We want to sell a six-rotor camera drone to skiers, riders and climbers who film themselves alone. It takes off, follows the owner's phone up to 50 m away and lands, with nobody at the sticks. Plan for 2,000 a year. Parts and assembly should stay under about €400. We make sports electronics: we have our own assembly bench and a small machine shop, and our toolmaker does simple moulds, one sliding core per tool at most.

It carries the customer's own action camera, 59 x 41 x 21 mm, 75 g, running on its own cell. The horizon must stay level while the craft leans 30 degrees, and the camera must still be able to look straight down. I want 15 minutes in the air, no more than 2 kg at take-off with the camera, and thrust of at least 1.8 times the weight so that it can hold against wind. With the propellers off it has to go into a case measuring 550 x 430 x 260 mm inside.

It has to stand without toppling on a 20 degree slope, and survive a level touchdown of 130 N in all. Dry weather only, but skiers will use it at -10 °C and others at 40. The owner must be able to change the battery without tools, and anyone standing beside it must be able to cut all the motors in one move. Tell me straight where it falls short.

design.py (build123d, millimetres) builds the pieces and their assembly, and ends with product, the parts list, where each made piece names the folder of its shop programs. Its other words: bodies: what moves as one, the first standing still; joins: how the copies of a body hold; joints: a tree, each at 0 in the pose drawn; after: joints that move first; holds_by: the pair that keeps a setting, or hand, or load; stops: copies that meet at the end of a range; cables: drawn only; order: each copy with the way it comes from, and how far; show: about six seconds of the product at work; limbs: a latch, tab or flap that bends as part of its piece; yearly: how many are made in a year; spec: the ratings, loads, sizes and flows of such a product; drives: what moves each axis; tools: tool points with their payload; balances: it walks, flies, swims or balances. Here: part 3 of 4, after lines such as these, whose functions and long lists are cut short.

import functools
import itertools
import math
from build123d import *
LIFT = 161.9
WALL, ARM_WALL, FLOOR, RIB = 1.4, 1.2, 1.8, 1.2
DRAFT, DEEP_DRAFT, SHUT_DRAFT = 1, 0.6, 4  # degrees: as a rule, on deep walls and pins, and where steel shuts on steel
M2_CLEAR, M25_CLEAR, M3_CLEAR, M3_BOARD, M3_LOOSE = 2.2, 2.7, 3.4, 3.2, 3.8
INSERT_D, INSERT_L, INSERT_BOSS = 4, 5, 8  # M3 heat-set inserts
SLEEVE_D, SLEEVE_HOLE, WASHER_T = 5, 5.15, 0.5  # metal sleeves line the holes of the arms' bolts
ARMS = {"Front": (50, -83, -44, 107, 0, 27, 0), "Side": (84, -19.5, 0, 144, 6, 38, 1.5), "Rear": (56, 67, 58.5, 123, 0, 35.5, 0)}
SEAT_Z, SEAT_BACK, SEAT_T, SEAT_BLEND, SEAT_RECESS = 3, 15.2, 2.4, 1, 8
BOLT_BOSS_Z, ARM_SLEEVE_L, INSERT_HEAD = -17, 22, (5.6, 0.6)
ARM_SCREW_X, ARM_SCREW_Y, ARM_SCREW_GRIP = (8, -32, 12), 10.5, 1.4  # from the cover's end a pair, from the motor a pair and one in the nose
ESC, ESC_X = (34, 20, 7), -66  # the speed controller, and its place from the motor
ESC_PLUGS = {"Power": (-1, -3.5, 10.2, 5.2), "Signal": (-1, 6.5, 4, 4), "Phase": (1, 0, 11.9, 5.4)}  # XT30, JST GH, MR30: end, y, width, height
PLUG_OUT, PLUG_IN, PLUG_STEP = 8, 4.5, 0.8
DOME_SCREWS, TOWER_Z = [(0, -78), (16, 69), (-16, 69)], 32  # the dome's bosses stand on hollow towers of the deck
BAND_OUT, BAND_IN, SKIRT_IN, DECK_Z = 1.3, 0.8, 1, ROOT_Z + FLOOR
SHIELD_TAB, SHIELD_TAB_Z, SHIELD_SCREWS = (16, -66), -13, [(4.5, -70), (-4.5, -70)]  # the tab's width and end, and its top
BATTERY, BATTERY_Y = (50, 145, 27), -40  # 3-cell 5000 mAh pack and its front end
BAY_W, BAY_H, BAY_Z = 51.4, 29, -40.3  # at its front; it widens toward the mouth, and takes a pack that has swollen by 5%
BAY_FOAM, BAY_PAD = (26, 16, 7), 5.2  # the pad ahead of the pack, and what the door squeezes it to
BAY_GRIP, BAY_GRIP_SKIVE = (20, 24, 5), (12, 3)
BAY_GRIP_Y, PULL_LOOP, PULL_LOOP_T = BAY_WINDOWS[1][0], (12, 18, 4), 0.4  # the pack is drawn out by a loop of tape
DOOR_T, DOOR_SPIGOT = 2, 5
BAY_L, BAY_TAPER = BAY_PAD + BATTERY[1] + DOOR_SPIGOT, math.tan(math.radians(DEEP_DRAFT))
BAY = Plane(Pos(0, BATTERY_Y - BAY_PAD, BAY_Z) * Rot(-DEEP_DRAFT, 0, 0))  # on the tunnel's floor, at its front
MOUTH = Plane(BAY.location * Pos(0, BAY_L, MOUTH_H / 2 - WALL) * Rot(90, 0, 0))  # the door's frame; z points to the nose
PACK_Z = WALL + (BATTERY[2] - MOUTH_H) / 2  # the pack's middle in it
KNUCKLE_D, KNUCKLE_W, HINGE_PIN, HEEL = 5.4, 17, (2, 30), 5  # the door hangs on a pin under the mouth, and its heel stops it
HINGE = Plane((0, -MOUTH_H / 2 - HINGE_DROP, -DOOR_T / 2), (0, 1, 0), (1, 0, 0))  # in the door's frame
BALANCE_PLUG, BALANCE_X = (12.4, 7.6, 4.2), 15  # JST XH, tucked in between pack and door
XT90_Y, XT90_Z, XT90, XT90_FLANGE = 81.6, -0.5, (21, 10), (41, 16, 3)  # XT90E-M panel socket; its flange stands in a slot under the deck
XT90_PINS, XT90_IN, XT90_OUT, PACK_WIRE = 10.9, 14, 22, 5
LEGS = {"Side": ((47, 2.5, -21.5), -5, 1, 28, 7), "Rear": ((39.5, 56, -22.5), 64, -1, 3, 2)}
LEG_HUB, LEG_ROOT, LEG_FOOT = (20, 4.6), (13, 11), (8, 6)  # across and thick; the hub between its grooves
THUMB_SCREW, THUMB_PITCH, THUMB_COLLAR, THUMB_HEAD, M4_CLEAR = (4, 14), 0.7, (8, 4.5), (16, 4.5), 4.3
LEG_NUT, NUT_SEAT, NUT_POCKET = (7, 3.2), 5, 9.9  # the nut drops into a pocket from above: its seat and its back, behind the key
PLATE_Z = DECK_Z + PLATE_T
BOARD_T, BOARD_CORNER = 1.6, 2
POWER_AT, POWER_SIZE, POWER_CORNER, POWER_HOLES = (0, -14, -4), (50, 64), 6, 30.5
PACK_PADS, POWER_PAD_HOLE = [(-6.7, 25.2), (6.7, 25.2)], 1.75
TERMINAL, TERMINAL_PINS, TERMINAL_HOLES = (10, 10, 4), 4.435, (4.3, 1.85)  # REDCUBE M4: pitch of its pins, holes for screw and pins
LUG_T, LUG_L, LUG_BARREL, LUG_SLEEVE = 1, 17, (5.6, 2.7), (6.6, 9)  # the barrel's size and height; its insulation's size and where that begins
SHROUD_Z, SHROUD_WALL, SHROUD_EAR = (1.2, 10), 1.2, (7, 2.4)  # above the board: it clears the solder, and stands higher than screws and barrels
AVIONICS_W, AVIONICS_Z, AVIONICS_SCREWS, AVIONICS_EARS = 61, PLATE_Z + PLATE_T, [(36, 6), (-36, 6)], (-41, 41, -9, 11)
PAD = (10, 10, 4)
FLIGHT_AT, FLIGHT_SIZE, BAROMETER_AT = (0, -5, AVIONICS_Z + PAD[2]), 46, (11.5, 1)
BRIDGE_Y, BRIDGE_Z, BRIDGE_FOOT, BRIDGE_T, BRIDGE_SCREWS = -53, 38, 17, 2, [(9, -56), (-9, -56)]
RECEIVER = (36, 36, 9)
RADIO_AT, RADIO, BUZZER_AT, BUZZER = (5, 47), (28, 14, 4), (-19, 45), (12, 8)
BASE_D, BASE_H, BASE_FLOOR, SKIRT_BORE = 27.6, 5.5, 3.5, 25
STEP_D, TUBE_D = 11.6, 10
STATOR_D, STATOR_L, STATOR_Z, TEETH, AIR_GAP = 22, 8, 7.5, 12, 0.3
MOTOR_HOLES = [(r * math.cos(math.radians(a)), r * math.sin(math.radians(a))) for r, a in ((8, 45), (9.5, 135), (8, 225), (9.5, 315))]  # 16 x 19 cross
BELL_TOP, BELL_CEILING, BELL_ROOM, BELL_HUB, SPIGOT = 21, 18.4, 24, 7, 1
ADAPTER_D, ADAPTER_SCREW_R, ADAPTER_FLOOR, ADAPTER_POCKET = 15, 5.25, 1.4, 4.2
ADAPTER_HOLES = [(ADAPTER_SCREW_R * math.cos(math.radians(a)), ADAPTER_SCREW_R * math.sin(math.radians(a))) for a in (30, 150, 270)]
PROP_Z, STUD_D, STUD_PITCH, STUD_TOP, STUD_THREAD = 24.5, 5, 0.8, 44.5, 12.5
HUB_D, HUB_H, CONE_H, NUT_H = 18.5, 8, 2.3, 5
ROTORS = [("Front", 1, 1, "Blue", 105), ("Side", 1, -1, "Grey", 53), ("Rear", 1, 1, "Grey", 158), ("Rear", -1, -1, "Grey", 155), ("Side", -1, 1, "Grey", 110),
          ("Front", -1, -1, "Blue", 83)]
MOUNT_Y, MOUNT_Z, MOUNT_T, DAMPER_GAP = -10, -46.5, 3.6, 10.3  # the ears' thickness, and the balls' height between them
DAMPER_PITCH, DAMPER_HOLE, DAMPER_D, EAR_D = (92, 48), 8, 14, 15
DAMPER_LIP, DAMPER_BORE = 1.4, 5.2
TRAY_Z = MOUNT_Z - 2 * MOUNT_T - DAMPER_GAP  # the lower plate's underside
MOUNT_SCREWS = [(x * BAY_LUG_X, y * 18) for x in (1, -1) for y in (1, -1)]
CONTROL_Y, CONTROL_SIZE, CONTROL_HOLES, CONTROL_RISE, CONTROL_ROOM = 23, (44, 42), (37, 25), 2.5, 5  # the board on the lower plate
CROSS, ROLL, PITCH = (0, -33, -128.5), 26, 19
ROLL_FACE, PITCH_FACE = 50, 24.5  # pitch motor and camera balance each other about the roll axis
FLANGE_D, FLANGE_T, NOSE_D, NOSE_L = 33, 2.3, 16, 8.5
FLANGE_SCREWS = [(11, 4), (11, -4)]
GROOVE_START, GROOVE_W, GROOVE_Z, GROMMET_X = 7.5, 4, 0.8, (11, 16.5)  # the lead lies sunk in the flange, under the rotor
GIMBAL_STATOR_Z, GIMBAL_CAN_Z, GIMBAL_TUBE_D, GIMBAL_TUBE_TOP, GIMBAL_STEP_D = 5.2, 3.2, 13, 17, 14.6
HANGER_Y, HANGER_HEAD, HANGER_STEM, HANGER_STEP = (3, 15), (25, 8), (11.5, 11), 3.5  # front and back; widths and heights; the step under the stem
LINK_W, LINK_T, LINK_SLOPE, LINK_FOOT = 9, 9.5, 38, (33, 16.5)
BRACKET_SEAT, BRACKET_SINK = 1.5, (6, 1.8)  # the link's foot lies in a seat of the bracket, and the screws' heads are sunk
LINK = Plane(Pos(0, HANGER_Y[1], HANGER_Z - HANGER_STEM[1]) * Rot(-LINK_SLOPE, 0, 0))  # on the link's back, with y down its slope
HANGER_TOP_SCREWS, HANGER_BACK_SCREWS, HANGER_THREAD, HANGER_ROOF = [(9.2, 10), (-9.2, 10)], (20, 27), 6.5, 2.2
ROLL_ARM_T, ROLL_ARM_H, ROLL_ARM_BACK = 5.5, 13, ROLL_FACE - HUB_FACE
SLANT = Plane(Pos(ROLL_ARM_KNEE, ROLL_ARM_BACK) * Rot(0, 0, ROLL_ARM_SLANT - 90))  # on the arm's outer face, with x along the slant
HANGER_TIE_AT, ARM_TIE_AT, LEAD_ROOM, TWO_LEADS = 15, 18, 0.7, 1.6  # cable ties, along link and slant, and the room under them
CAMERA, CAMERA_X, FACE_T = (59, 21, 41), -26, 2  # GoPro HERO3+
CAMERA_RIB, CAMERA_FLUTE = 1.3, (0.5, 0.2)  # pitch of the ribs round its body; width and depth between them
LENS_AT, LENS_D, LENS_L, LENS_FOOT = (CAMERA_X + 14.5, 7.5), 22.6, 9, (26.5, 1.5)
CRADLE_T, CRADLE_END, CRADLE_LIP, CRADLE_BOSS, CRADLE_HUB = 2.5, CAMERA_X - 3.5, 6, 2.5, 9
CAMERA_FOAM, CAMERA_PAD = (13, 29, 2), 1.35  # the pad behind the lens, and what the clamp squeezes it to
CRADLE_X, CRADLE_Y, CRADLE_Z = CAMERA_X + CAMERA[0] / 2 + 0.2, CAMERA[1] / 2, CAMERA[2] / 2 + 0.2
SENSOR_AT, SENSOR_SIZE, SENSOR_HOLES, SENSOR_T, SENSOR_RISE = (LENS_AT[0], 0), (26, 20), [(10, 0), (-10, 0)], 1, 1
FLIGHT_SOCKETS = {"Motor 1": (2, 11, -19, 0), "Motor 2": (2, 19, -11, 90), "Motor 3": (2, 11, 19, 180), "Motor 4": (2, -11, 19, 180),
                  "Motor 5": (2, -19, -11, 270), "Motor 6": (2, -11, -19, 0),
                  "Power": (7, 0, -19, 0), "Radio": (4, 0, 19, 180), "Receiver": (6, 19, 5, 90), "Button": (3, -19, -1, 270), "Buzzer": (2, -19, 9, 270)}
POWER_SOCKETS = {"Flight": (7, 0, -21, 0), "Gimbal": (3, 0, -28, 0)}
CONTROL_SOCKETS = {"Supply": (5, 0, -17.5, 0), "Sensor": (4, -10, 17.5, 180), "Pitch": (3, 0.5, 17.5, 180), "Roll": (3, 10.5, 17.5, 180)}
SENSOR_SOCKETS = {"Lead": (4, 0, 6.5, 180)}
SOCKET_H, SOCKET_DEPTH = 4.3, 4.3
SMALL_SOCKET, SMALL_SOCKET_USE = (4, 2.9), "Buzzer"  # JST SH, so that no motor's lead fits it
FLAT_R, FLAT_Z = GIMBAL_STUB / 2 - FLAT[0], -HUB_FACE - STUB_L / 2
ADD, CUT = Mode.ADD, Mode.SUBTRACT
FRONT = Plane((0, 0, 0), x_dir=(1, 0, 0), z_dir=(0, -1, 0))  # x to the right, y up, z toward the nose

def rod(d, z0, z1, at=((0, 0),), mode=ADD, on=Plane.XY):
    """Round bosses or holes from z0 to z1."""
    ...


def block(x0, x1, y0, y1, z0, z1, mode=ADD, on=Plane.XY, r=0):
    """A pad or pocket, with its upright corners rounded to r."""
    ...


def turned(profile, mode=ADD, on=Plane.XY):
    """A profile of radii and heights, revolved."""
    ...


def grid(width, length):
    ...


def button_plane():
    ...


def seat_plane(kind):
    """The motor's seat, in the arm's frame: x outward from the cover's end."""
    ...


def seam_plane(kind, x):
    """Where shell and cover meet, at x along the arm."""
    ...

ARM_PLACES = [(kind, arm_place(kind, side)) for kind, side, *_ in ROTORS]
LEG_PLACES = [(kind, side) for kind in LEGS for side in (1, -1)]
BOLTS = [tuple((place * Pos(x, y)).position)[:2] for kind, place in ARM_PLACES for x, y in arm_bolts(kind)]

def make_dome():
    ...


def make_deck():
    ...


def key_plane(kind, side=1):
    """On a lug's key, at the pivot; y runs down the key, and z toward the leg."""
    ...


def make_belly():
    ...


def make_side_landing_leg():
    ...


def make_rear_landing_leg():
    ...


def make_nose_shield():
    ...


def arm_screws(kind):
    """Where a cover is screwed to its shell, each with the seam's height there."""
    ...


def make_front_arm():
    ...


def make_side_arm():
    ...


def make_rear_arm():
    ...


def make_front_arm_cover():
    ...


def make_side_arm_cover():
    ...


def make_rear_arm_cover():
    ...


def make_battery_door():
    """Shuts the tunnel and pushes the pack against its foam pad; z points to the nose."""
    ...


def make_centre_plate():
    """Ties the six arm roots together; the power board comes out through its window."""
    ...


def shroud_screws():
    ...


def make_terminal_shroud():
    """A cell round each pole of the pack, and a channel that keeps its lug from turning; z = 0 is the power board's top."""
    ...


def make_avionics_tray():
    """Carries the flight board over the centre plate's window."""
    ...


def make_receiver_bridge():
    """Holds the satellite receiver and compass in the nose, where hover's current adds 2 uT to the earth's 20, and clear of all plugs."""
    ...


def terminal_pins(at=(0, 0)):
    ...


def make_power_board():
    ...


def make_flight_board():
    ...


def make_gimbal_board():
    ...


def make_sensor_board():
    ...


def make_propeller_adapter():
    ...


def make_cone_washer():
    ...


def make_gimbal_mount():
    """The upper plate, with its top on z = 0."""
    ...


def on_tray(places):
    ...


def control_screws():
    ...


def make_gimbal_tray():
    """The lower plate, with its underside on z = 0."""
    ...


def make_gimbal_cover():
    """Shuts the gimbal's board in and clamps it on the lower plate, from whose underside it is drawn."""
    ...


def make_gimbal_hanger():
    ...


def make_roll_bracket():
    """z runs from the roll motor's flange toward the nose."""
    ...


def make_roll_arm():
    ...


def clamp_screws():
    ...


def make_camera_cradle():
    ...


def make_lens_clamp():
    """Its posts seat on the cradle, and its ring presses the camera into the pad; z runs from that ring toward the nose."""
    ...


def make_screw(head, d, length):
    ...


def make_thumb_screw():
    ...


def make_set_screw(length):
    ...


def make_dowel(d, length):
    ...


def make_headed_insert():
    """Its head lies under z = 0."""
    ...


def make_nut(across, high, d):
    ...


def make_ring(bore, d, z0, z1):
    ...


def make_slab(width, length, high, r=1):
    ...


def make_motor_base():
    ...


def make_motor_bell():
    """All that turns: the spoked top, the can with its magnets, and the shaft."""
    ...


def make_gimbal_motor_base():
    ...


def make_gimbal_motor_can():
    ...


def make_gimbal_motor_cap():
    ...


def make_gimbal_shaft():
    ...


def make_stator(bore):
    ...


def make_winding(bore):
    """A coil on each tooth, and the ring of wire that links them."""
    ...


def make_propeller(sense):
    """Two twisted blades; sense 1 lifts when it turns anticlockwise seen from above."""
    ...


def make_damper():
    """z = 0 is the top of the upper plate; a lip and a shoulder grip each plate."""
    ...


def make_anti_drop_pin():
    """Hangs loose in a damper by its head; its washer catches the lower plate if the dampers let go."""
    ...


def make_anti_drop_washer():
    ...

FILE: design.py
def make_grommet():
    """A flat sleeve that holds three cores down in the flange's groove."""
    middle = (GROOVE_Z + FLANGE_T) / 2
    with BuildPart() as grommet:
        block(-GROOVE_W / 2, GROOVE_W / 2, GROOVE_Z, FLANGE_T, *GROMMET_X, on=Plane.YZ, r=0.3)
        block(-1.35, 1.35, middle - 0.45, middle + 0.45, *GROMMET_X, CUT, Plane.YZ, r=0.3)
    return grommet.part


def make_cable_tie(width, length):
    """Drawn tight round width by length, with its head toward +y."""
    with BuildPart() as tie:
        block(-width / 2 - 1, width / 2 + 1, -length / 2 - 1, length / 2 + 1, -1.25, 1.25, r=1)
        block(-2.2, 2.2, length / 2, length / 2 + 3.5, -2.2, 2.2, r=0.6)
        block(-width / 2, width / 2, -length / 2, length / 2, -3, 3, CUT)
    return tie.part


def esc_plug_place(use):
    """At a socket's mouth on the speed controller; z runs out of it."""
    end, y = ESC_PLUGS[use][:2]
    return Plane((end * ESC[0] / 2, y, ESC[2] / 2), (0, 1, 0), (end, 0, 0))


def make_speed_controller():
    with BuildPart() as controller:
        add(make_slab(*ESC))
        for use, (_, _, width, high) in ESC_PLUGS.items():
            block(PLUG_STEP - width / 2, width / 2 - PLUG_STEP, PLUG_STEP - high / 2, high / 2 - PLUG_STEP, -PLUG_IN, 0, CUT, esc_plug_place(use), r=0.5)
    return controller.part


def make_esc_plug(use):
    width, high, step = *ESC_PLUGS[use][2:], PLUG_STEP - 0.01
    with BuildPart() as plug:
        block(-width / 2, width / 2, -high / 2, high / 2, 0, PLUG_OUT, r=1)
        block(step - width / 2, width / 2 - step, step - high / 2, high / 2 - step, -PLUG_IN, 0, r=0.5)
    return plug.part


def make_barometer_foam():
    with BuildPart() as foam:
        block(-4, 4, -4.5, 4.5, 0, 4, r=1)
        block(-2, 2, -3, 3, 0, 1.4, CUT)
    return foam.part


def make_battery():
    with BuildPart() as pack:
        block(-BATTERY[0] / 2, BATTERY[0] / 2, 0, BATTERY[2], -BATTERY[1], 0, on=FRONT, r=2)
    return pack.part


def make_pull_loop():
    """Comes out of the pack's wrap at z = 0, and lies flattened behind the door."""
    width, length, out = PULL_LOOP
    with BuildPart() as loop:
        block(-length / 2, length / 2, -out, 0, -width / 2, width / 2, on=Plane.YZ, r=1.5)
        block(PULL_LOOP_T - length / 2, length / 2 - PULL_LOOP_T, PULL_LOOP_T - out, -PULL_LOOP_T, -width, width, CUT, Plane.YZ, r=1.5 - PULL_LOOP_T)
    return loop.part


def make_battery_grip():
    """Hangs from z = 0, with its slope toward the door."""
    (width, length, high), (skive_l, skive_h) = BAY_GRIP, BAY_GRIP_SKIVE
    with BuildPart() as grip:
        with BuildSketch(Plane.YZ):
            Polygon((-length / 2, 0), (-length / 2, -high), (length / 2 - skive_l, -high), (length / 2, skive_h - high), (length / 2, 0), align=None)
        extrude(amount=width / 2, both=True)
    return grip.part

def make_battery_socket():
    """XT90 panel socket; z runs into the wall from its flange."""
    with BuildPart() as socket:
        block(-XT90_FLANGE[0] / 2, XT90_FLANGE[0] / 2, -XT90_FLANGE[1] / 2, XT90_FLANGE[1] / 2, -XT90_FLANGE[2], 0, r=4)
        block(-XT90[0] / 2, XT90[0] / 2, -XT90[1] / 2, XT90[1] / 2, 0, XT90_IN, r=1)
        block(-9.3, 9.3, -3.9, 3.9, -XT90_FLANGE[2], 5, CUT, r=1)
        rod(M3_BOARD, -XT90_FLANGE[2], 0, [(way * (XT90_FLANGE[0] / 2 - 4.5), 0) for way in (1, -1)], CUT)
    return socket.part


def make_battery_plug():
    with BuildPart() as plug:
        block(-9.31, 9.31, -3.91, 3.91, -XT90_FLANGE[2], 5, r=1)
        block(-XT90[0] / 2, XT90[0] / 2, -XT90[1] / 2, XT90[1] / 2, -XT90_OUT, -XT90_FLANGE[2], r=1.5)
    return plug.part


def make_pack_terminal():
    with BuildPart() as terminal:
        add(make_slab(*TERMINAL, r=0.3))
        rod(1.5, -BOARD_T - 0.8, 0, terminal_pins())
        rod(4, 0, TERMINAL[2], mode=CUT)
    return terminal.part


def make_pack_lug():
    """A ring lug, with its barrel toward +y."""
    with BuildPart() as lug:
        rod(9, 0, LUG_T)
        block(-LUG_BARREL[0] / 2, LUG_BARREL[0] / 2, 0, LUG_SLEEVE[1], 0, LUG_T)
        rod(LUG_BARREL[0], -LUG_L, -7.5, [(0, LUG_BARREL[1])], on=FRONT)
        rod(4.3, 0, LUG_T, mode=CUT)
    return lug.part


def make_lug_sleeve():
    with BuildPart() as sleeve:
        for d, mode in ((LUG_SLEEVE[0], ADD), (LUG_BARREL[0], CUT)):
            rod(d, -LUG_L - 2, -LUG_SLEEVE[1], [(0, LUG_BARREL[1])], mode, FRONT)
    return sleeve.part


def make_receiver():
    with BuildPart() as receiver:
        block(-RECEIVER[0] / 2, RECEIVER[0] / 2, -RECEIVER[1] / 2, RECEIVER[1] / 2, 0, RECEIVER[2] - 4, r=2)
        block(-12.5, 12.5, -12.5, 12.5, RECEIVER[2] - 4, RECEIVER[2], r=2)
    return receiver.part


def make_buzzer():
    with BuildPart() as buzzer:
        rod(BUZZER[0], 0, BUZZER[1])
        rod(2, BUZZER[1] - 1, BUZZER[1], mode=CUT)
    return buzzer.part


def make_button():
    with BuildPart() as button:
        turned([(0, -15), (3.3, -15), (3.3, -7), (4, -7), (4, 0), (5.2, 0), (5.2, 4), (0, 4)])
        fillet(button.faces().sort_by(Axis.Z)[-1].edges(), 2)
    return button.part


def make_button_cap():
    with BuildPart() as cap:
        rod(6, 4, 8)
        fillet(cap.faces().sort_by(Axis.Z)[-1].edges(), 1)
    return cap.part


def make_socket(ways, side_entry=False):
    """A JST GH socket and the latching plug in it, drawn as one piece."""
    half = (1.25 * ways + 3.25) / 2
    with BuildPart() as socket:
        block(-half, half, -SOCKET_DEPTH / 2, SOCKET_DEPTH / 2, 0, SOCKET_H)
        if side_entry:
            block(0.8 - half, half - 0.8, -SOCKET_DEPTH / 2 - 1.5, 0, 0.8, SOCKET_H - 0.6)
        else:
            block(0.8 - half, half - 0.8, -1.5, 1.5, 0, SOCKET_H + 1.5)
    return socket.part


def make_small_socket():
    """A two-way JST SH socket and its plug, drawn as one piece."""
    with BuildPart() as socket:
        add(make_slab(*SMALL_SOCKET, SOCKET_H, r=0))
        block(0.5 - SMALL_SOCKET[0] / 2, SMALL_SOCKET[0] / 2 - 0.5, -1, 1, 0, SOCKET_H + 1.5)
    return socket.part


CAMERA_FACE = FRONT.offset(CRADLE_Y)
CAMERA_KEYS_X = CAMERA_X - 17.5


def make_camera_slice(z0, z1):
    with BuildPart() as part:
        block(CAMERA_X - CAMERA[0] / 2, CAMERA_X + CAMERA[0] / 2, -CAMERA[2] / 2, CAMERA[2] / 2, z0, z1, on=CAMERA_FACE, r=2.5)
    return part.part


def make_camera_body():
    flute, deep = CAMERA_FLUTE
    with BuildPart() as body:
        add(make_camera_slice(-CAMERA[1], -FACE_T))
        with BuildSketch(CAMERA_FACE.offset(-FACE_T - 1)), Locations((CAMERA_X, 0)):
            with GridLocations(CAMERA_RIB, CAMERA[2], int((CAMERA[0] - 5) / CAMERA_RIB), 2):
                Rectangle(flute, 2 * deep)
            with GridLocations(CAMERA[0], CAMERA_RIB, 2, int((CAMERA[2] - 5) / CAMERA_RIB)):
                Rectangle(2 * deep, flute)
        extrude(amount=FACE_T + 2.5 - CAMERA[1], mode=CUT)
        turned([(0, -deep), (5.8, -deep), (5.8, 0), (5.3, 0.7), (4, 0.7), (3.8, 0.4), (2.8, 0.4), (2.6, 0.2), (2.2, 0.2), (2, 0.4), (0, 0.4)],
               on=Plane((CAMERA_KEYS_X, 1, CAMERA[2] / 2)))  # the shutter
        rod(2.4, CAMERA[2] / 2 - deep, CAMERA[2] / 2 + 0.3, [(CAMERA_KEYS_X - 7, -4.5)])  # the top lamp
    return body.part


def make_camera_face():
    with BuildPart() as face:
        add(make_camera_slice(-FACE_T, 0))
        chamfer(face.faces().sort_by(Axis.Y)[0].edges(), 0.5)
        block(CAMERA_KEYS_X - 6.8, CAMERA_KEYS_X + 6.8, -1.7, 15.3, -0.8, 0, CUT, CAMERA_FACE, r=1.2)
        turned([(5.7, -0.8), (6.3, -0.8), (6.3, 0), (5.7, 0)], CUT, Plane(CAMERA_FACE.location * Pos(CAMERA_KEYS_X, -10.7)))
        rod(11.4, 0, 0.6, [(CAMERA_KEYS_X, -10.7)], on=CAMERA_FACE)
    return face.part


def make_camera_lens():
    with BuildPart() as lens:
        turned([(0, 0), (LENS_FOOT[0] / 2, 0), (LENS_FOOT[0] / 2, LENS_FOOT[1]), (LENS_D / 2, LENS_FOOT[1]), (LENS_D / 2, LENS_L - 1), (LENS_D / 2 - 1, LENS_L),
                (9.4, LENS_L), (9, LENS_L - 0.7), (7.2, LENS_L - 0.7), (7.2, LENS_L - 2), (0, LENS_L - 2)])
    return lens.part


def make_camera_glass():
    with BuildPart() as glass:
        with BuildSketch(Plane.XZ):
            with BuildLine():
                Polyline((0, LENS_L + 0.6), (0, LENS_L - 2), (7.2, LENS_L - 2), (7.2, LENS_L - 1.4))
                TangentArc((0, LENS_L + 0.6), (7.2, LENS_L - 1.4), tangent=(1, 0))
            make_face()
        revolve(axis=Axis.Z)
    return glass.part


def make_lamp():
    with BuildPart() as lamp:
        turned([(0, 0), (2.5, 0), (2.2, 0.3), (0, 0.3)])
    return lamp.part


# Where everything stands

CRAFT = Pos(0, 0, LIFT)
FLIP = Rot(180, 0, 0)
ARM_AT = [CRAFT * place for _, place in ARM_PLACES]
SEATS = [CRAFT * place * seat_plane(kind).location for kind, place in ARM_PLACES]
SPUN = [seat * Rot(0, 0, blade - (ARMS[kind][2] if side > 0 else 180 - ARMS[kind][2])) for seat, (kind, side, _, _, blade) in zip(SEATS, ROTORS)]
ESCS = [CRAFT * place * seam_plane(kind, ARMS[kind][3] + ESC_X).location for kind, place in ARM_PLACES]
BASE = CRAFT * Pos(CROSS)
ROLLED = BASE * Rot(0, ROLL, 0)
PITCHED = ROLLED * Rot(-PITCH, 0, 0)
ON_ROLL_AXIS = Plane((0, ROLL_FACE, 0), (0, 0, 1), (0, 1, 0)).location
ON_PITCH_AXIS = Plane.YZ.offset(PITCH_FACE).location
GIMBAL_STATORS = [BASE * ON_ROLL_AXIS, ROLLED * ON_PITCH_AXIS]
GIMBAL_ROTORS = [ROLLED * ON_ROLL_AXIS, PITCHED * ON_PITCH_AXIS * Rot(0, 0, 180)]
STATORS = [seat * Pos(0, 0, STATOR_Z) for seat in SEATS] + [place * Pos(0, 0, GIMBAL_STATOR_Z) for place in GIMBAL_STATORS]
MOUNT, TRAY, TUNNEL = CRAFT * Pos(0, MOUNT_Y, MOUNT_Z), CRAFT * Pos(0, MOUNT_Y, TRAY_Z), CRAFT * BAY.location
POWER_BOARD, FLIGHT_BOARD = CRAFT * Pos(POWER_AT), CRAFT * Pos(FLIGHT_AT)
GIMBAL_BOARD = TRAY * Pos(0, CONTROL_Y, FLOOR + CONTROL_RISE) * Rot(0, 0, 180)
SENSOR_BOARD = PITCHED * Plane((SENSOR_AT[0], CRADLE_Y + CRADLE_T + SENSOR_RISE, SENSOR_AT[1]), (-1, 0, 0), (0, 1, 0)).location
DOOR = CRAFT * MOUTH.location
GRIP = TUNNEL * Pos(0, BAY_GRIP_Y, BAY_H + 2 * BAY_GRIP_Y * BAY_TAPER) * Rot(2 * DEEP_DRAFT, 0, 0)
BRACKET = BASE * FRONT.offset(-ROLL_FACE).location
INLET = CRAFT * FRONT.offset(-XT90_Y).location * Pos(0, XT90_Z)
BUTTON = CRAFT * button_plane().location
FACE = PITCHED * CAMERA_FACE.location
BOARDS = {"Flight board": (FLIGHT_BOARD, BOARD_T, FLIGHT_SOCKETS, "Socket"), "Power board": (POWER_BOARD, BOARD_T, POWER_SOCKETS, "Socket"),
          "Gimbal board": (GIMBAL_BOARD, BOARD_T, CONTROL_SOCKETS, "Side socket"), "Sensor board": (SENSOR_BOARD, SENSOR_T, SENSOR_SOCKETS, "Side socket")}
SOCKETS = {(name, use): (f"{'Small socket' if use == SMALL_SOCKET_USE else style} {ways} way", place * Pos(x, y, top) * Rot(0, 0, turn))
           for name, (place, top, sockets, style) in BOARDS.items() for use, (ways, x, y, turn) in sockets.items()}


def sockets(piece):
    return [place for name, place in SOCKETS.values() if name == piece]


def propellers(colour, sense):
    return [place * Pos(0, 0, PROP_Z) for place, rotor in zip(SPUN, ROTORS) if rotor[2:4] == (sense, colour)]


def turning(sense, z=0):
    return [place * Pos(0, 0, z) for place, rotor in zip(SPUN, ROTORS) if rotor[2] == sense]


def each(piece, places):
    return [place * piece for place in places]


def spots(frame, points, z=0, turn=Location()):
    return [frame * Pos(x, y, z) * turn for x, y in points]


def esc_plugs(use):
    return [place * esc_plug_place(use).location for place in ESCS]


INSERTS = {
    "gimbal": spots(MOUNT, MOUNT_SCREWS, 0, FLIP),
    "power board": spots(POWER_BOARD, grid(POWER_HOLES, POWER_HOLES)),
    "deck": spots(CRAFT, AVIONICS_SCREWS, DECK_Z) + spots(CRAFT, BRIDGE_SCREWS, BRIDGE_FOOT),
    "dome": spots(CRAFT, DOME_SCREWS, TOWER_Z, FLIP),
}
TERMINALS = spots(POWER_BOARD, PACK_PADS, BOARD_T)
KEEPERS = spots(MOUNT, grid(*DAMPER_PITCH)[1:3], DAMPER_LIP)
ARM_SCREWS = [CRAFT * place * Pos(x, y, z - ARM_SCREW_GRIP) * FLIP for kind, place in ARM_PLACES for x, y, z in arm_screws(kind)]
MOTOR_SCREWS = [place for seat in SEATS for place in spots(seat, MOTOR_HOLES, -SEAT_T - WASHER_T)]
KEYS = [CRAFT * key_plane(kind, side).location for kind, side in LEG_PLACES]
LEG_WAYS = [LEGS[kind][2] * side for kind, side in LEG_PLACES]  # the way along a key's x in which its leg folds
FOLDED = [key * Pos(0, 0, LEG_HUB[1] / 2) * Rot(0, 90 - 90 * way, 0) * Rot(0, 0, -LEGS[kind][4]) for key, way, (kind, _) in zip(KEYS, LEG_WAYS, LEG_PLACES)]
ON_LINK, ON_SLANT = BASE * LINK.location, ROLLED * SLANT.location * Pos(0, -ROLL_ARM_T / 2, ROLL_ARM_H / 2)
HANGER_TIE = ON_LINK * Pos(0, HANGER_TIE_AT, (LEAD_ROOM - LINK_T) / 2) * Rot(90, 0, 0)
ARM_TIE = ON_SLANT * Plane((ARM_TIE_AT, 0, (TWO_LEADS - ROLL_ARM_H) / 2), (0, -1, 0), (1, 0, 0)).location


if __name__ == "__main__":
    anticlockwise, clockwise, washer = make_propeller(1), make_propeller(-1), make_ring(M3_BOARD, 7, 0, WASHER_T)
    cap_screw, button_screw, small_screw = make_screw("cap", 3, 6), make_screw("button", 3, 8), make_screw("cap", 2, 4)
    tapping_screw = make_screw("pan", 2.2, 6.5)
    assembly = Compound(children=[
        CRAFT * make_belly(),  # Belly-1
        CRAFT * make_deck(),  # Deck-1
        CRAFT * make_dome(),  # Dome-1
        *each(make_front_arm(), [ARM_AT[0], ARM_AT[5]]),  # Front arm
        *each(make_side_arm(), [ARM_AT[1], ARM_AT[4]]),  # Side arm
        *each(make_rear_arm(), [ARM_AT[2], ARM_AT[3]]),  # Rear arm
        *each(make_front_arm_cover(), [ARM_AT[0], ARM_AT[5]]),  # Front arm cover
        *each(make_side_arm_cover(), [ARM_AT[1], ARM_AT[4]]),  # Side arm cover
        *each(make_rear_arm_cover(), [ARM_AT[2], ARM_AT[3]]),  # Rear arm cover
        *each(tapping_screw, ARM_SCREWS),  # Arm screw
        CRAFT * make_nose_shield(),  # Nose shield-1
        *each(tapping_screw, spots(CRAFT, SHIELD_SCREWS, SHIELD_TAB_Z - FLOOR - 0.05, FLIP)),  # Shield screw
        *each(make_speed_controller(), ESCS),  # Speed controller
        *each(make_esc_plug("Power"), esc_plugs("Power")),  # Power plug
        *each(make_esc_plug("Signal"), esc_plugs("Signal")),  # Signal plug
        *each(make_esc_plug("Phase"), esc_plugs("Phase")),  # Phase plug
        CRAFT * Pos(0, 0, DECK_Z) * make_centre_plate(),  # Centre plate-1
        *each(make_ring(M3_BOARD, SLEEVE_D, 0, ARM_SLEEVE_L), spots(CRAFT, BOLTS, BOLT_BOSS_Z + INSERT_L)),  # Arm sleeve
        *each(washer, spots(CRAFT, BOLTS, PLATE_Z)),  # Arm washer
        *each(make_screw("button", 3, 30), spots(CRAFT, BOLTS, PLATE_Z + WASHER_T)),  # Arm bolt
        *each(make_headed_insert(), spots(CRAFT, BOLTS, BOLT_BOSS_Z)),  # Headed insert
        *each(make_ring(3, INSERT_D, -INSERT_L, 0), sum(INSERTS.values(), [])),  # Insert
        *each(cap_screw, spots(CRAFT, DOME_SCREWS, TOWER_Z - FLOOR, FLIP)),  # Dome screw
        BUTTON * make_button(),  # Button-1
        BUTTON * make_button_cap(),  # Button cap-1
        BUTTON * Pos(0, 0, -WALL - 2) * make_nut(10, 2, 8),  # Button nut-1

        TUNNEL * Pos(0, BAY_PAD, 0) * make_battery(),  # Battery-1
        DOOR * Pos(BALANCE_X, PACK_Z, DOOR_SPIGOT - BALANCE_PLUG[2]) * make_slab(*BALANCE_PLUG, r=0.5),  # Balance plug-1
        DOOR * Pos(-BALANCE_X, PACK_Z, DOOR_SPIGOT) * make_pull_loop(),  # Pull loop-1
        GRIP * make_battery_grip(),  # Battery grip-1
        TUNNEL * FRONT.offset(-BAY_FOAM[2]).location * Pos(0, BATTERY[2] / 2) * make_slab(*BAY_FOAM),  # Battery pad-1
        DOOR * make_battery_door(),  # Battery door-1
        DOOR * HINGE.location * Pos(0, 0, -HINGE_PIN[1] / 2) * make_dowel(*HINGE_PIN),  # Door pin-1
        INLET * make_battery_socket(),  # Battery socket-1
        INLET * make_battery_plug(),  # Battery plug-1
        POWER_BOARD * make_power_board(),  # Power board-1
        *each(make_pack_terminal(), TERMINALS),  # Pack terminal
        *each(make_pack_lug(), [place * Pos(0, 0, TERMINAL[2]) for place in TERMINALS]),  # Pack lug
        *each(make_lug_sleeve(), [place * Pos(0, 0, TERMINAL[2]) for place in TERMINALS]),  # Lug sleeve
        *each(make_screw("button", 4, 6), [place * Pos(0, 0, TERMINAL[2] + LUG_T) for place in TERMINALS]),  # Terminal screw
        *each(cap_screw, spots(POWER_BOARD, [(x, -y) for x, y in shroud_screws()], BOARD_T)),  # Board screw
        POWER_BOARD * Pos(0, 0, BOARD_T) * make_terminal_shroud(),  # Terminal shroud-1
        *each(make_screw("cap", 3, 8), spots(POWER_BOARD, shroud_screws(), BOARD_T + SHROUD_EAR[1])),  # Shroud screw
        CRAFT * Pos(0, 0, PLATE_Z) * make_avionics_tray(),  # Avionics tray-1
        *each(button_screw, spots(CRAFT, AVIONICS_SCREWS, AVIONICS_Z)),  # Tray screw
        *each(make_slab(*PAD), spots(FLIGHT_BOARD, grid(FLIGHT_SIZE - 14, FLIGHT_SIZE - 14), -PAD[2])),  # Foam pad
        FLIGHT_BOARD * make_flight_board(),  # Flight board-1
        FLIGHT_BOARD * Pos(*BAROMETER_AT, BOARD_T) * make_barometer_foam(),  # Barometer foam-1
        CRAFT * make_receiver_bridge(),  # Receiver bridge-1
        *each(make_screw("cap", 3, 8), spots(CRAFT, BRIDGE_SCREWS, BRIDGE_FOOT + BRIDGE_T)),  # Bridge screw
        CRAFT * Pos(0, BRIDGE_Y, BRIDGE_Z) * make_receiver(),  # Satellite receiver-1
        CRAFT * Pos(*RADIO_AT, PLATE_Z) * make_slab(*RADIO),  # Radio-1
        CRAFT * Pos(*BUZZER_AT, PLATE_Z) * make_buzzer(),  # Buzzer-1
        *each(make_socket(2), sockets("Socket 2 way")),  # Socket 2 way
        *each(make_socket(3), sockets("Socket 3 way")),  # Socket 3 way
        *each(make_socket(4), sockets("Socket 4 way")),  # Socket 4 way
        *each(make_socket(6), sockets("Socket 6 way")),  # Socket 6 way
        *each(make_socket(7), sockets("Socket 7 way")),  # Socket 7 way
        *each(make_small_socket(), sockets("Small socket 2 way")),  # Small socket 2 way
        *each(make_socket(3, True), sockets("Side socket 3 way")),  # Side socket 3 way
        *each(make_socket(4, True), sockets("Side socket 4 way")),  # Side socket 4 way
        *each(make_socket(5, True), sockets("Side socket 5 way")),  # Side socket 5 way

        *each(make_side_landing_leg(), FOLDED[:2]),  # Side landing leg
        *each(make_rear_landing_leg(), FOLDED[2:]),  # Rear landing leg
        *each(make_thumb_screw(), [key * Pos(0, 0, LEG_HUB[1]) for key in KEYS]),  # Thumb screw
        *each(make_nut(*LEG_NUT, THUMB_SCREW[0]), [key * Pos(0, 0, -NUT_SEAT - LEG_NUT[1]) * Rot(0, 0, 30) for key in KEYS]),  # Leg nut

        *each(make_motor_base(), SEATS),  # Motor base
        *each(make_stator(TUBE_D), STATORS[:6]),  # Motor stator
        *each(make_winding(TUBE_D), STATORS[:6]),  # Motor winding
        *each(make_motor_bell(), SPUN),  # Motor bell
        *each(washer, MOTOR_SCREWS),  # Motor washer
        *each(cap_screw, [place * FLIP for place in MOTOR_SCREWS]),  # Motor screw
        *each(adapter := make_propeller_adapter(), turning(1)),  # Right-hand adapter
        *each(adapter, turning(-1)),  # Left-hand adapter
        *each(small_screw, [p for place in SPUN for p in spots(place, ADAPTER_HOLES, BELL_TOP + ADAPTER_FLOOR)]),  # Adapter screw
        *each(anticlockwise, propellers("Blue", 1)),  # Blue propeller anticlockwise
        *each(clockwise, propellers("Blue", -1)),  # Blue propeller clockwise
        *each(anticlockwise, propellers("Grey", 1)),  # Grey propeller anticlockwise
        *each(clockwise, propellers("Grey", -1)),  # Grey propeller clockwise
        *each(make_cone_washer(), [place * Pos(0, 0, PROP_Z + HUB_H) for place in SPUN]),  # Cone washer
        *each(nut := make_nut(8, NUT_H, STUD_D), turning(1, PROP_Z + HUB_H + CONE_H)),  # Right-hand nut
        *each(nut, turning(-1, PROP_Z + HUB_H + CONE_H)),  # Left-hand nut

        MOUNT * make_gimbal_mount(),  # Gimbal mount-1
        *each(button_screw, spots(MOUNT, MOUNT_SCREWS, -FLOOR, FLIP) + spots(TRAY, on_tray(HANGER_TOP_SCREWS), HANGER_HEAD[1] + HANGER_ROOF)),  # Mount screw
        *each(make_damper(), spots(MOUNT, grid(*DAMPER_PITCH))),  # Damper
        *each(make_anti_drop_pin(), KEEPERS),  # Anti-drop pin
        *each(make_anti_drop_washer(), KEEPERS),  # Anti-drop washer
        TRAY * make_gimbal_tray(),  # Gimbal tray-1
        GIMBAL_BOARD * make_gimbal_board(),  # Gimbal board-1
        TRAY * make_gimbal_cover(),  # Gimbal cover-1
        *each(make_screw("pan", 2.2, 9.5), spots(TRAY, control_screws(), FLOOR, FLIP)),  # Cover screw
        BASE * make_gimbal_hanger(),  # Gimbal hanger-1
        BRACKET * make_roll_bracket(),  # Roll bracket-1
        *each(make_screw("button", 3, 10), spots(BRACKET, [(0, z) for z in HANGER_BACK_SCREWS], BRACKET_SINK[1], FLIP)),  # Bracket screw
        *each(make_gimbal_motor_base(), GIMBAL_STATORS),  # Gimbal motor base
        *each(make_grommet(), GIMBAL_STATORS),  # Grommet
        *each(make_stator(GIMBAL_TUBE_D), STATORS[6:]),  # Gimbal stator
        *each(make_winding(GIMBAL_TUBE_D), STATORS[6:]),  # Gimbal winding
        *each(make_gimbal_motor_can(), GIMBAL_ROTORS),  # Gimbal motor can
        *each(make_gimbal_motor_cap(), GIMBAL_ROTORS),  # Gimbal motor cap
        *each(make_gimbal_shaft(), GIMBAL_ROTORS),  # Gimbal shaft
        *each(make_screw("cap", 2, 8), [p for place in GIMBAL_STATORS for p in spots(place, FLANGE_SCREWS, -ROLL_ARM_T, FLIP)]),  # Flange screw
        *each(make_set_screw(4), [place * Pos(-FLAT_R - 4, 0, FLAT_Z) * Rot(0, -90, 0) for place in GIMBAL_ROTORS]),  # Set screw
        ROLLED * make_roll_arm(),  # Roll arm-1
        HANGER_TIE * make_cable_tie(LINK_W, LINK_T + LEAD_ROOM),  # Hanger tie-1
        ARM_TIE * make_cable_tie(ROLL_ARM_T, ROLL_ARM_H + TWO_LEADS),  # Arm tie-1
        PITCHED * make_camera_cradle(),  # Camera cradle-1
        PITCHED * FRONT.offset(-CRADLE_Y - CAMERA_PAD).location * Pos(LENS_AT[0], 0) * make_slab(*CAMERA_FOAM, r=2),  # Camera pad-1
        SENSOR_BOARD * make_sensor_board(),  # Sensor board-1
        *each(small_screw, spots(SENSOR_BOARD, SENSOR_HOLES, SENSOR_T)),  # Sensor screw
        FACE * Pos(*LENS_AT, LENS_FOOT[1]) * make_lens_clamp(),  # Lens clamp-1
        *each(make_screw("cap", 2.5, 16), spots(PITCHED * FRONT.location, clamp_screws(), -CRADLE_Y - CRADLE_T, FLIP)),  # Clamp screw
        PITCHED * make_camera_body(),  # Camera body-1
        PITCHED * make_camera_face(),  # Camera face-1
        FACE * Pos(LENS_AT) * make_camera_lens(),  # Camera lens-1
        FACE * Pos(LENS_AT) * make_camera_glass(),  # Camera glass-1
        FACE * Pos(CAMERA_KEYS_X, 6.8, -0.8) * make_slab(13.5, 16.9, 0.6, r=1.2),  # Camera display-1
        FACE * Pos(CAMERA_KEYS_X + 10.5, -14.3) * make_lamp(),  # Camera record lamp-1
        FACE * Pos(CAMERA_KEYS_X + 10.5, -7.5) * make_lamp(),  # Camera link lamp-1
    ])


# Pieces

def copies(piece, *numbers):
    return [f"{piece}-{n}" for n in numbers]


def run(piece, k, count):
    """The k-th set of count copies."""
    return copies(piece, *range(k * count + 1, (k + 1) * count + 1))


def point(frame, x=0, y=0, z=0):
    return [round(v, 3) for v in (frame * Pos(x, y, z)).position]


def heading(frame, x=0, y=0, z=1):
    return [round(v, 5) for v in ((frame * Pos(x, y, z)).position - frame.position).normalized()]


def made(folder, material, finish, *threads):
    return {"folder": folder, "material": material, "finish": finish, **({"threads": list(threads)} if threads else {})}


def bought(name, finish, material=None, grams=None, *threads):
    return {"bought": name, "finish": finish, **({"material": material} if material else {}), **({"grams": grams} if grams else {}),
            **({"threads": list(threads)} if threads else {})}


def thread(male, d, pitch, start, end):
    return {"male": male, "d": d, "pitch": pitch, "from": list(start), "to": list(end)}


def tapped(d, pitch, places, z0, z1):
    return [thread(False, d, pitch, (x, y, z0), (x, y, z1)) for x, y in places]


ALLOY, GLOSS, ANODISED, STEEL = "aluminium 6061-T6", "#222225 plastic", "#232326 anodised aluminium", "blackened steel"
MOULDED = {**dict.fromkeys(("Belly", "Deck", "Gimbal mount", "Gimbal tray", *[f"{kind} arm{half}" for kind in ARMS for half in ("", " cover")]), "PA6-GF30"),
           **{f"{kind} landing leg": "PA6-GF30" for kind in LEGS},
           **dict.fromkeys(("Dome", "Nose shield", "Receiver bridge", "Gimbal cover"), "ASA"), "Battery door": "PC-ABS", "Terminal shroud": "PC-ABS V0"}
HANDS = {1: "Right-hand", -1: "Left-hand"}  # by the sense of turning: the drag of a propeller tightens its nut
CAMERA_UNIT = "action camera GoPro HERO3+ with its own cell"
ARMING_BUTTON = "momentary lit push button 5 V 0.5 A, M8 x 0.75"
PACK = "lithium-polymer battery pack 3S 11.1 V 5000 mAh 25C with balance lead and pull loop"
RING_LUG = "insulated crimp ring lug 6 mm2 for M4"
LIFT_MOTOR = "brushless outrunner motor 2208 with ball bearings, 1100 rpm/V, 0.15 ohm, 11.1 V 14 A"
GIMBAL_MOTOR = "brushless gimbal motor 2208 with flange and ball bearings, 90 rpm/V, 12 ohm, 11.1 V 0.5 A"
MACHINE_SCREWS = {"Arm bolt": "ISO7380 M3x30", "Dome screw": "ISO4762 M3x6", "Motor screw": "ISO4762 M3x6", "Board screw": "ISO4762 M3x6",
                  "Adapter screw": "ISO4762 M2x4", "Sensor screw": "ISO4762 M2x4", "Flange screw": "ISO4762 M2x8", "Clamp screw": "ISO4762 M2.5x16",
                  "Mount screw": "ISO7380 M3x8", "Bracket screw": "ISO7380 M3x10", "Set screw": "ISO4026 M3x4",
                  "Tray screw": "ISO7380 M3x8", "Terminal screw": "ISO7380 M4x6", "Shroud screw": "ISO4762 M3x8"}
PIECES = {
    **{name: made(name.lower().replace(" ", "_"), material, GLOSS) for name, material in MOULDED.items()},
    **{name: made(name.lower().replace(" ", "_"), "FR4", "black plastic") for name in ("Centre plate", "Avionics tray")},
    **{name: made(name.lower().replace(" ", "_"), "FR4", "green plastic") for name in BOARDS},
    **{name: made(name.lower().replace(" ", "_"), ALLOY, ANODISED)
       for name in ("Cone washer", "Gimbal hanger", "Roll bracket", "Roll arm", "Camera cradle")},
    **{f"{hand} adapter": made(f"{hand.lower().replace('-', '_')}_adapter", ALLOY, ANODISED,
                               thread(True, STUD_D, STUD_PITCH, (0, 0, STUD_TOP), (0, 0, STUD_TOP - STUD_THREAD))) for hand in HANDS.values()},
    "Lens clamp": made("lens_clamp", ALLOY, "#9dbde6 anodised aluminium"),

    "Motor base": bought(LIFT_MOTOR, ANODISED, ALLOY, 6, *tapped(3, 0.5, MOTOR_HOLES, 0, BASE_FLOOR)),
    "Motor stator": bought(LIFT_MOTOR, "grey steel", "electrical steel M270-35A", 10),
    "Motor winding": bought(LIFT_MOTOR, "copper", "copper", 7),

    "Motor bell": bought(LIFT_MOTOR, ANODISED, "steel", 18, *tapped(2, 0.4, ADAPTER_HOLES, BELL_TOP, BELL_CEILING)),
    "Gimbal motor base": bought(GIMBAL_MOTOR, ANODISED, ALLOY, 13.5, *tapped(2, 0.4, FLANGE_SCREWS, 0, FLANGE_T)),
    "Grommet": bought(GIMBAL_MOTOR, "black rubber", "rubber NBR"),
    "Gimbal stator": bought(GIMBAL_MOTOR, "grey steel", "electrical steel M270-35A", 9),
    "Gimbal winding": bought(GIMBAL_MOTOR, "copper", "copper", 5),
    "Gimbal motor can": bought(GIMBAL_MOTOR, "#0a84d8 paint", "steel", 13.5),
    "Gimbal motor cap": bought(GIMBAL_MOTOR, ANODISED, ALLOY, 7),
    "Gimbal shaft": bought(GIMBAL_MOTOR, "stainless steel", "stainless steel 420", 4.5),
    **{name: bought(f"{size} with locking patch", STEEL) for name, size in MACHINE_SCREWS.items()},
    "Bridge screw": bought("ISO4762 M3x8 with locking patch, A2", "stainless steel"),  # not magnetic, for the compass
    **{name: bought("TAPPING 2.2x6.5", STEEL) for name in ("Arm screw", "Shield screw")},
    "Cover screw": bought("TAPPING 2.2x9.5", STEEL),
    **{f"{hand} nut": bought(f"hex nut ISO 4033 M5, {hand.lower()} thread", STEEL, "steel", 1.4, thread(False, STUD_D, STUD_PITCH, (0, 0, 0), (0, 0, NUT_H)))
       for hand in HANDS.values()},
    "Thumb screw": bought("knurled thumb screw M4 x 14, steel with a polyamide head, with locking patch", "black plastic", "steel", 2.8,
                          thread(True, THUMB_SCREW[0], THUMB_PITCH, (0, 0, 0), (0, 0, -THUMB_SCREW[1]))),
    "Leg nut": bought("ISO4032 M4", STEEL),
    "Insert": {"bought": "INSERT M3x5"},
    "Headed insert": bought("headed brass heat-set insert M3 x 5", "brass", "brass", 0.32, thread(False, 3, 0.5, (0, 0, -INSERT_HEAD[1]), (0, 0, INSERT_L))),
    **{name: bought("ISO7089 M3", STEEL) for name in ("Arm washer", "Motor washer")},
    "Arm sleeve": bought(f"aluminium spacer tube 5 x 3.2 x {ARM_SLEEVE_L}, chamfered", "aluminium", ALLOY),
    "Door pin": bought("ISO2338 2x30", "stainless steel"),
    "Anti-drop pin": bought("anti-drop pin for damping balls", "black plastic", "acetal (POM)", 0.45),
    "Anti-drop washer": {**bought("push-on washer for an anti-drop pin", "black plastic", "acetal (POM)", 0.15), "flexible": True},
    **{f"{colour} propeller {sense}": bought(f"propeller 9 x 5 inch, {sense}", finish, "PA6-GF30", 10)
       for colour, finish in (("Blue", "#22b4f0 plastic"), ("Grey", "#6e6e72 plastic")) for sense in ("anticlockwise", "clockwise")},
    "Speed controller": bought("brushless speed controller 3S 20 A with current sensing and limit, sleeved, with sockets", "#b02020 plastic", "FR4", 10),
    "Power plug": bought("XT30 plug 15 A", "#e8c020 plastic", "PA6", 1),
    "Phase plug": bought("MR30 three-pole plug 15 A", "#e8c020 plastic", "PA6", 1.2),
    "Signal plug": bought("JST GH latching plug 2 way, 1 A", "#ece6d4 plastic", "PA6", 0.1),
    "Battery": bought(PACK, "#2c4a8c plastic", "lithium-polymer", 387.5),
    "Balance plug": bought(PACK, "white plastic", "PA6", 0.5),
    "Pull loop": bought(PACK, "black plastic", "PA6", 0.2),
    "Battery pad": bought("self-adhesive soft foam pad 26 x 16 x 7", "black foam", "foam", 0.2),
    "Battery grip": bought("self-adhesive soft foam wedge 20 x 24 x 5", "black foam", "foam", 0.15),
    "Camera pad": bought("self-adhesive foam pad 13 x 29 x 2", "black foam", "foam", 0.15),
    "Barometer foam": bought("self-adhesive open-cell foam cap 8 x 9 x 4", "black foam", "foam", 0.02),
    "Battery socket": bought("XT90E-M panel socket 90 A", "#e8c020 plastic", "PA6", 9),
    "Battery plug": bought("XT90 plug 90 A", "#e8c020 plastic", "PA6", 8),
    "Pack terminal": bought("REDCUBE THR board terminal M4, 85 A", "tin", "brass", 3.5, thread(False, 4, 0.7, (0, 0, 0), (0, 0, TERMINAL[2]))),
    "Pack lug": bought(RING_LUG, "tin", "copper", 1.5),
    "Lug sleeve": bought(RING_LUG, "#e8c020 plastic", "PA6", 0.1),
    "Foam pad": bought("double-sided damping foam pad 10 x 10 x 4", "grey foam", "foam", 0.1),
    "Satellite receiver": bought("satellite receiver module with patch antenna and compass 5 V 0.3 W", "#c8b89a plastic", "FR4", 17),
    "Radio": bought("Bluetooth 2.1 radio module 5 V 0.5 W", "#1c50a0 plastic", "FR4", 4),
    "Buzzer": bought("buzzer 5 V 0.15 W", "black plastic", "ABS", 2),
    "Button": bought(ARMING_BUTTON, "black plastic", "PA6", 2.5, thread(True, 8, 0.75, (0, 0, 0), (0, 0, -7))),
    "Button cap": bought(ARMING_BUTTON, "#e03040 plastic", "PC", 0.2),
    "Button nut": bought("panel nut M8 x 0.75", "nickel", "brass", 0.6, thread(False, 8, 0.75, (0, 0, 0), (0, 0, 2))),
    **{name: bought(f"JST {'SH' if name.startswith('Small') else 'GH'} {name.lower()} with keyed plug, 1 A", "#ece6d4 plastic", "PA6", 0.3)
       for name, _ in SOCKETS.values()},
    "Hanger tie": {**bought("cable tie 2.5 x 80", "black plastic", "PA6"), "flexible": True},
    "Arm tie": {**bought("cable tie 2.5 x 100", "black plastic", "PA6"), "flexible": True},
    "Damper": bought("vibration damping ball 14 x 20", "black rubber", "silicone", 1.3),
    "Camera body": bought(CAMERA_UNIT, "#242426 plastic", "PC", 60),
    "Camera face": bought(CAMERA_UNIT, "#d8d8da paint", "PC", 5),
    "Camera lens": bought(CAMERA_UNIT, "#2a2a2c plastic", "PC", 7),
    "Camera glass": bought(CAMERA_UNIT, "#1a0c14 paint", "glass", 2),
    "Camera display": bought(CAMERA_UNIT, "#7d9c88 plastic", "glass", 0.8),
    "Camera record lamp": bought(CAMERA_UNIT, "#f04048 plastic", "PC"),
    "Camera link lamp": bought(CAMERA_UNIT, "#a8acb0 plastic", "PC"),
}
CAMERA_COPIES = [f"{name}-1" for name, piece in PIECES.items() if piece.get("bought") == CAMERA_UNIT]
ARM_COPIES, COVER_COPIES = ([f"{kind} {name}-{1 if side > 0 else 2}" for kind, side, *_ in ROTORS] for name in ("arm", "arm cover"))
PROPELLER_COPIES = [f"{colour} propeller {'anticlockwise' if sense > 0 else 'clockwise'}-{sum(r[2:4] == (sense, colour) for r in ROTORS[:k + 1])}"
                    for k, (_, _, sense, colour, _) in enumerate(ROTORS)]
ADAPTER_COPIES, NUT_COPIES = ([f"{HANDS[rotor[2]]} {name}-{k // 2 + 1}" for k, rotor in enumerate(ROTORS)] for name in ("adapter", "nut"))
LEG_COPIES = {f"{'left' if side > 0 else 'right'} {kind.lower()} leg": f"{kind} landing leg-{1 if side > 0 else 2}" for kind, side in LEG_PLACES}
SOCKET_COPIES = {key: f"{name}-{[k for k, (n, _) in SOCKETS.items() if n == name].index(key) + 1}" for key, (name, _) in SOCKETS.items()}


def socket_copies(board_name):
    return [copy for (name, _), copy in SOCKET_COPIES.items() if name == board_name]


def gimbal_stator(n):
    return [f"{name}-{n}" for name in ("Gimbal motor base", "Gimbal stator", "Gimbal winding", "Grommet")]


def gimbal_rotor(n):
    return [f"{name}-{n}" for name in ("Gimbal motor can", "Gimbal motor cap", "Gimbal shaft")]


def inserts(use):
    first = sum(len(places) for places in list(INSERTS.values())[:list(INSERTS).index(use)])
    return copies("Insert", *range(first + 1, first + len(INSERTS[use]) + 1))


BODIES = {
    "frame": ["Belly-1"],
    **{f"rotor {k + 1}": [f"Motor bell-{k + 1}", f"Cone washer-{k + 1}", *run("Adapter screw", k, 3), ADAPTER_COPIES[k], PROPELLER_COPIES[k], NUT_COPIES[k]]
       for k in range(6)},
    "roll link": ["Roll arm-1", "Arm tie-1", "Set screw-1", *run("Flange screw", 1, 2), *gimbal_stator(2), *gimbal_rotor(1)],
    "camera link": ["Camera cradle-1", "Camera pad-1", "Lens clamp-1", "Sensor board-1", "Set screw-2", *run("Clamp screw", 0, 2), *run("Sensor screw", 0, 2),
                    *socket_copies("Sensor board"), *CAMERA_COPIES, *gimbal_rotor(2)],
    "door": ["Battery door-1"],
    **{name: [copy] for name, copy in LEG_COPIES.items()},
    **{f"{name} screw": [f"Thumb screw-{k + 1}"] for k, name in enumerate(LEG_COPIES)},
}

JOINS = [
    *[[damper, plate, "snap"] for damper in run("Damper", 0, 4) for plate in ("Gimbal mount-1", "Gimbal tray-1")],
    *[join for k, damper in ((1, "Damper-2"), (2, "Damper-3"))
      for join in ([f"Anti-drop pin-{k}", damper, "rests"], [f"Anti-drop washer-{k}", f"Anti-drop pin-{k}", "snap"])],
    ["Door pin-1", "Belly-1", "press"],
    *[[terminal, "Power board-1", "solder"] for terminal in run("Pack terminal", 0, 2)],
    *[[copy, f"{name}-1", "solder"] for (name, _), copy in SOCKET_COPIES.items()],
    ["Hanger tie-1", "Gimbal hanger-1", "tie"], ["Arm tie-1", "Roll arm-1", "tie"],
    # The inserts are knurled, and melted into their holes
    *[[insert, {"deck": "Deck-1", "dome": "Dome-1"}.get(use, "Belly-1"), "press"] for use in INSERTS for insert in inserts(use)],
    *[[insert, "Belly-1", "press"] for insert in run("Headed insert", 0, 12)],
    # Plugs are held by their sprung contacts or their latch, and are pulled by hand
    *[[f"{use} plug-{k}", f"Speed controller-{k}", "press"] for use in ESC_PLUGS for k in range(1, 7)],
    ["Battery plug-1", "Battery socket-1", "press"],
    # Double-sided tape or a self-adhesive face holds these
    *[[f"Speed controller-{k + 1}", cover, "glue"] for k, cover in enumerate(COVER_COPIES)],
    *[[pad, other, "glue"] for pad in run("Foam pad", 0, 4) for other in ("Avionics tray-1", "Flight board-1")],
    ["Satellite receiver-1", "Receiver bridge-1", "glue"], ["Radio-1", "Centre plate-1", "glue"], ["Buzzer-1", "Centre plate-1", "glue"],
    ["Battery pad-1", "Belly-1", "glue"], ["Battery grip-1", "Belly-1", "glue"],
    ["Camera pad-1", "Camera cradle-1", "glue"], ["Barometer foam-1", "Flight board-1", "glue"],
    # The camera is bought whole, with these in it
    *[[f"Camera {part}-1", "Camera face-1", "glue"] for part in ("display", "record lamp", "link lamp")],
    ["Camera glass-1", "Camera lens-1", "glue"],
    ["Pull loop-1", "Battery-1", "glue"],  # its tape runs on under the pack's wrap
]


# Order of assembly

def put(what, frame=None, way=(0, 0, 1), travel=30):
    return {"put": what if isinstance(what, list) else [what], **({"from": heading(frame, *way), "travel": travel} if frame else {})}


def group(name, *steps):
    return {"group": name, "steps": list(steps)}


DOWN, AHEAD, BEHIND = (0, 0, -1), (0, -1, 0), (0, 1, 0)


def arm_steps(k):
    """The motor's plug goes in through the window behind its seat."""
    n, seat = k + 1, SEATS[k]
    return [
        group(f"motor {n}", put([f"Motor {part}-{n}" for part in ("base", "stator", "winding", "bell")]), put(ADAPTER_COPIES[k], seat, travel=8),
              put(run("Adapter screw", k, 3), seat)),
        group(f"arm {n}", put(ARM_COPIES[k]), put(f"@motor {n}", seat, travel=20), put(run("Motor washer", k, 4), seat, DOWN, 20),
              put(run("Motor screw", k, 4), seat, DOWN, 20)),
        group(f"controller {n}", put(f"Speed controller-{n}"), *[put(f"{use} plug-{n}", esc_plugs(use)[k], travel=8) for use in ESC_PLUGS]),
        group(f"cover {n}", put(COVER_COPIES[k]), put(f"@controller {n}", ESCS[k], travel=15)),
    ]


def board_group(name):
    return group(name.lower(), put(f"{name}-1"), put(socket_copies(name) + run("Pack terminal", 0, 2) * (name == "Power board"), BOARDS[name][0], travel=10))


ORDER = [
    *[board_group(name) for name in BOARDS],
    *[step for k in range(6) for step in arm_steps(k)],
    group("deck", put("Deck-1"), put(inserts("deck"), CRAFT, travel=12)),
    group("avionics", put("Avionics tray-1"), put(run("Foam pad", 0, 4), CRAFT), put("@flight board", CRAFT), put("Barometer foam-1", CRAFT)),
    group("dome", put("Dome-1"), put(inserts("dome"), CRAFT, DOWN, 12), put(["Button-1", "Button cap-1"], BUTTON, travel=20),
          put("Button nut-1", BUTTON, DOWN, 60)),
    *[group(f"gimbal motor {n}", put(gimbal_stator(n) + gimbal_rotor(n))) for n in (1, 2)],
    group("camera", put(CAMERA_COPIES)),
    # To change the camera later, it is tilted up by hand, which turns both clamp screws away from the roll arm.
    group("cradle", put("Camera cradle-1"), put("Camera pad-1", PITCHED, AHEAD), put("@sensor board", PITCHED, BEHIND, 10),
          put(run("Sensor screw", 0, 2), PITCHED, BEHIND, 10), put("@camera", PITCHED, AHEAD), put("Lens clamp-1", PITCHED, AHEAD),
          put(run("Clamp screw", 0, 2), PITCHED, BEHIND, 18)),
    group("camera arm", put("Roll arm-1"), put("@gimbal motor 2", ROLLED, (1, 0, 0), 30), put(run("Flange screw", 1, 2), ROLLED, (-1, 0, 0), 40),
          put("@cradle", ROLLED, (-1, 0, 0), 15), put("Set screw-2", PITCHED, BEHIND, 15)),
    group("roll drive", put("Roll bracket-1"), put("@gimbal motor 1", BASE, BEHIND), put(run("Flange screw", 0, 2), BASE, AHEAD, 20),
          put("@camera arm", BASE, AHEAD, 15), put("Set screw-1", ROLLED, DOWN, 15)),
    group("mount", put("Gimbal mount-1"), put(run("Damper", 0, 4), CRAFT, DOWN, 10)),
    # The motors' and the sensor's leads come up through the slot, and are plugged in before the cover goes on.
    group("gimbal", put("Gimbal tray-1"), put("Gimbal hanger-1", CRAFT, DOWN, 15), put(copies("Mount screw", 5, 6), CRAFT, travel=12),
          {"put": ["@roll drive"], "path": [[0, 3, 0], [0, 0, -45]]}, put(run("Bracket screw", 0, 2), CRAFT, BEHIND, 35),
          put("@gimbal board", CRAFT, travel=12), put("Gimbal cover-1", CRAFT, travel=15), put(run("Cover screw", 0, 4), CRAFT, DOWN, 15),
          {"put": ["Hanger tie-1", "Arm tie-1"], "in_place": "tied"}, put("@mount", CRAFT, travel=20),
          put(run("Anti-drop pin", 0, 2), CRAFT), put(run("Anti-drop washer", 0, 2), CRAFT, DOWN, 8)),

    put("Belly-1"), put(run("Headed insert", 0, 12) + inserts("gimbal"), CRAFT, DOWN, 40), put(inserts("power board"), CRAFT),
    put("Battery pad-1", TUNNEL, BEHIND, 160), put("Battery grip-1", CRAFT, DOWN, 40),
    # Board and socket come with their leads soldered on at the bench.
    put("@power board", CRAFT), put(run("Board screw", 0, 2), CRAFT), put("Terminal shroud-1", CRAFT), put(run("Shroud screw", 0, 2), CRAFT),
    put("Battery socket-1", CRAFT, travel=25),
    *[put([f"Pack lug-{k}", f"Lug sleeve-{k}"], CRAFT, travel=15) for k in (1, 2)], put(run("Terminal screw", 0, 2), CRAFT, travel=15),
    # The covers drop over the sleeves; the leads are laid between those and plugged in, and the shells shut them in.
    put(run("Leg nut", 0, 4), CRAFT), put(run("Arm sleeve", 0, 12), CRAFT),
    *[step for k in range(6) for step in (put(f"@cover {k + 1}", CRAFT), put(f"@arm {k + 1}", CRAFT), put(run("Arm screw", k, 5), CRAFT, DOWN, 15))],
    put("@deck", CRAFT), put("Centre plate-1", CRAFT), put(run("Arm washer", 0, 12), CRAFT), put(run("Arm bolt", 0, 12), CRAFT, travel=40),
    put(["Radio-1", "Buzzer-1"], CRAFT), put("@avionics", CRAFT), put(run("Tray screw", 0, 2), CRAFT),
    put("Receiver bridge-1", CRAFT), put(run("Bridge screw", 0, 2), CRAFT, travel=45), put("Satellite receiver-1", CRAFT, travel=12),
    put("@dome", CRAFT, travel=50), put(run("Dome screw", 0, 3), CRAFT, DOWN, 85),
    put("Nose shield-1", CRAFT, AHEAD), put(run("Shield screw", 0, 2), CRAFT, DOWN, 15),
    *[step for k, leg in enumerate(LEG_COPIES.values()) for step in (put(leg, KEYS[k], travel=5), put(f"Thumb screw-{k + 1}", KEYS[k], travel=15))],
    # The gimbal's supply lead is laid along the tunnel first, and plugged in from behind.
    put("@gimbal", CRAFT, DOWN, 20), put(run("Mount screw", 0, 4), CRAFT, DOWN, 25),
    put(["Battery-1", "Balance plug-1", "Pull loop-1"], TUNNEL, BEHIND, 160), put("Battery plug-1", CRAFT, BEHIND),
    put("Battery door-1", TUNNEL, BEHIND, 35), put("Door pin-1", CRAFT, (1, 0, 0), 35),
    *[put(copy, SEATS[k]) for k in (0, 2, 3, 5, 1, 4) for copy in (PROPELLER_COPIES[k], f"Cone washer-{k + 1}", NUT_COPIES[k])],
]
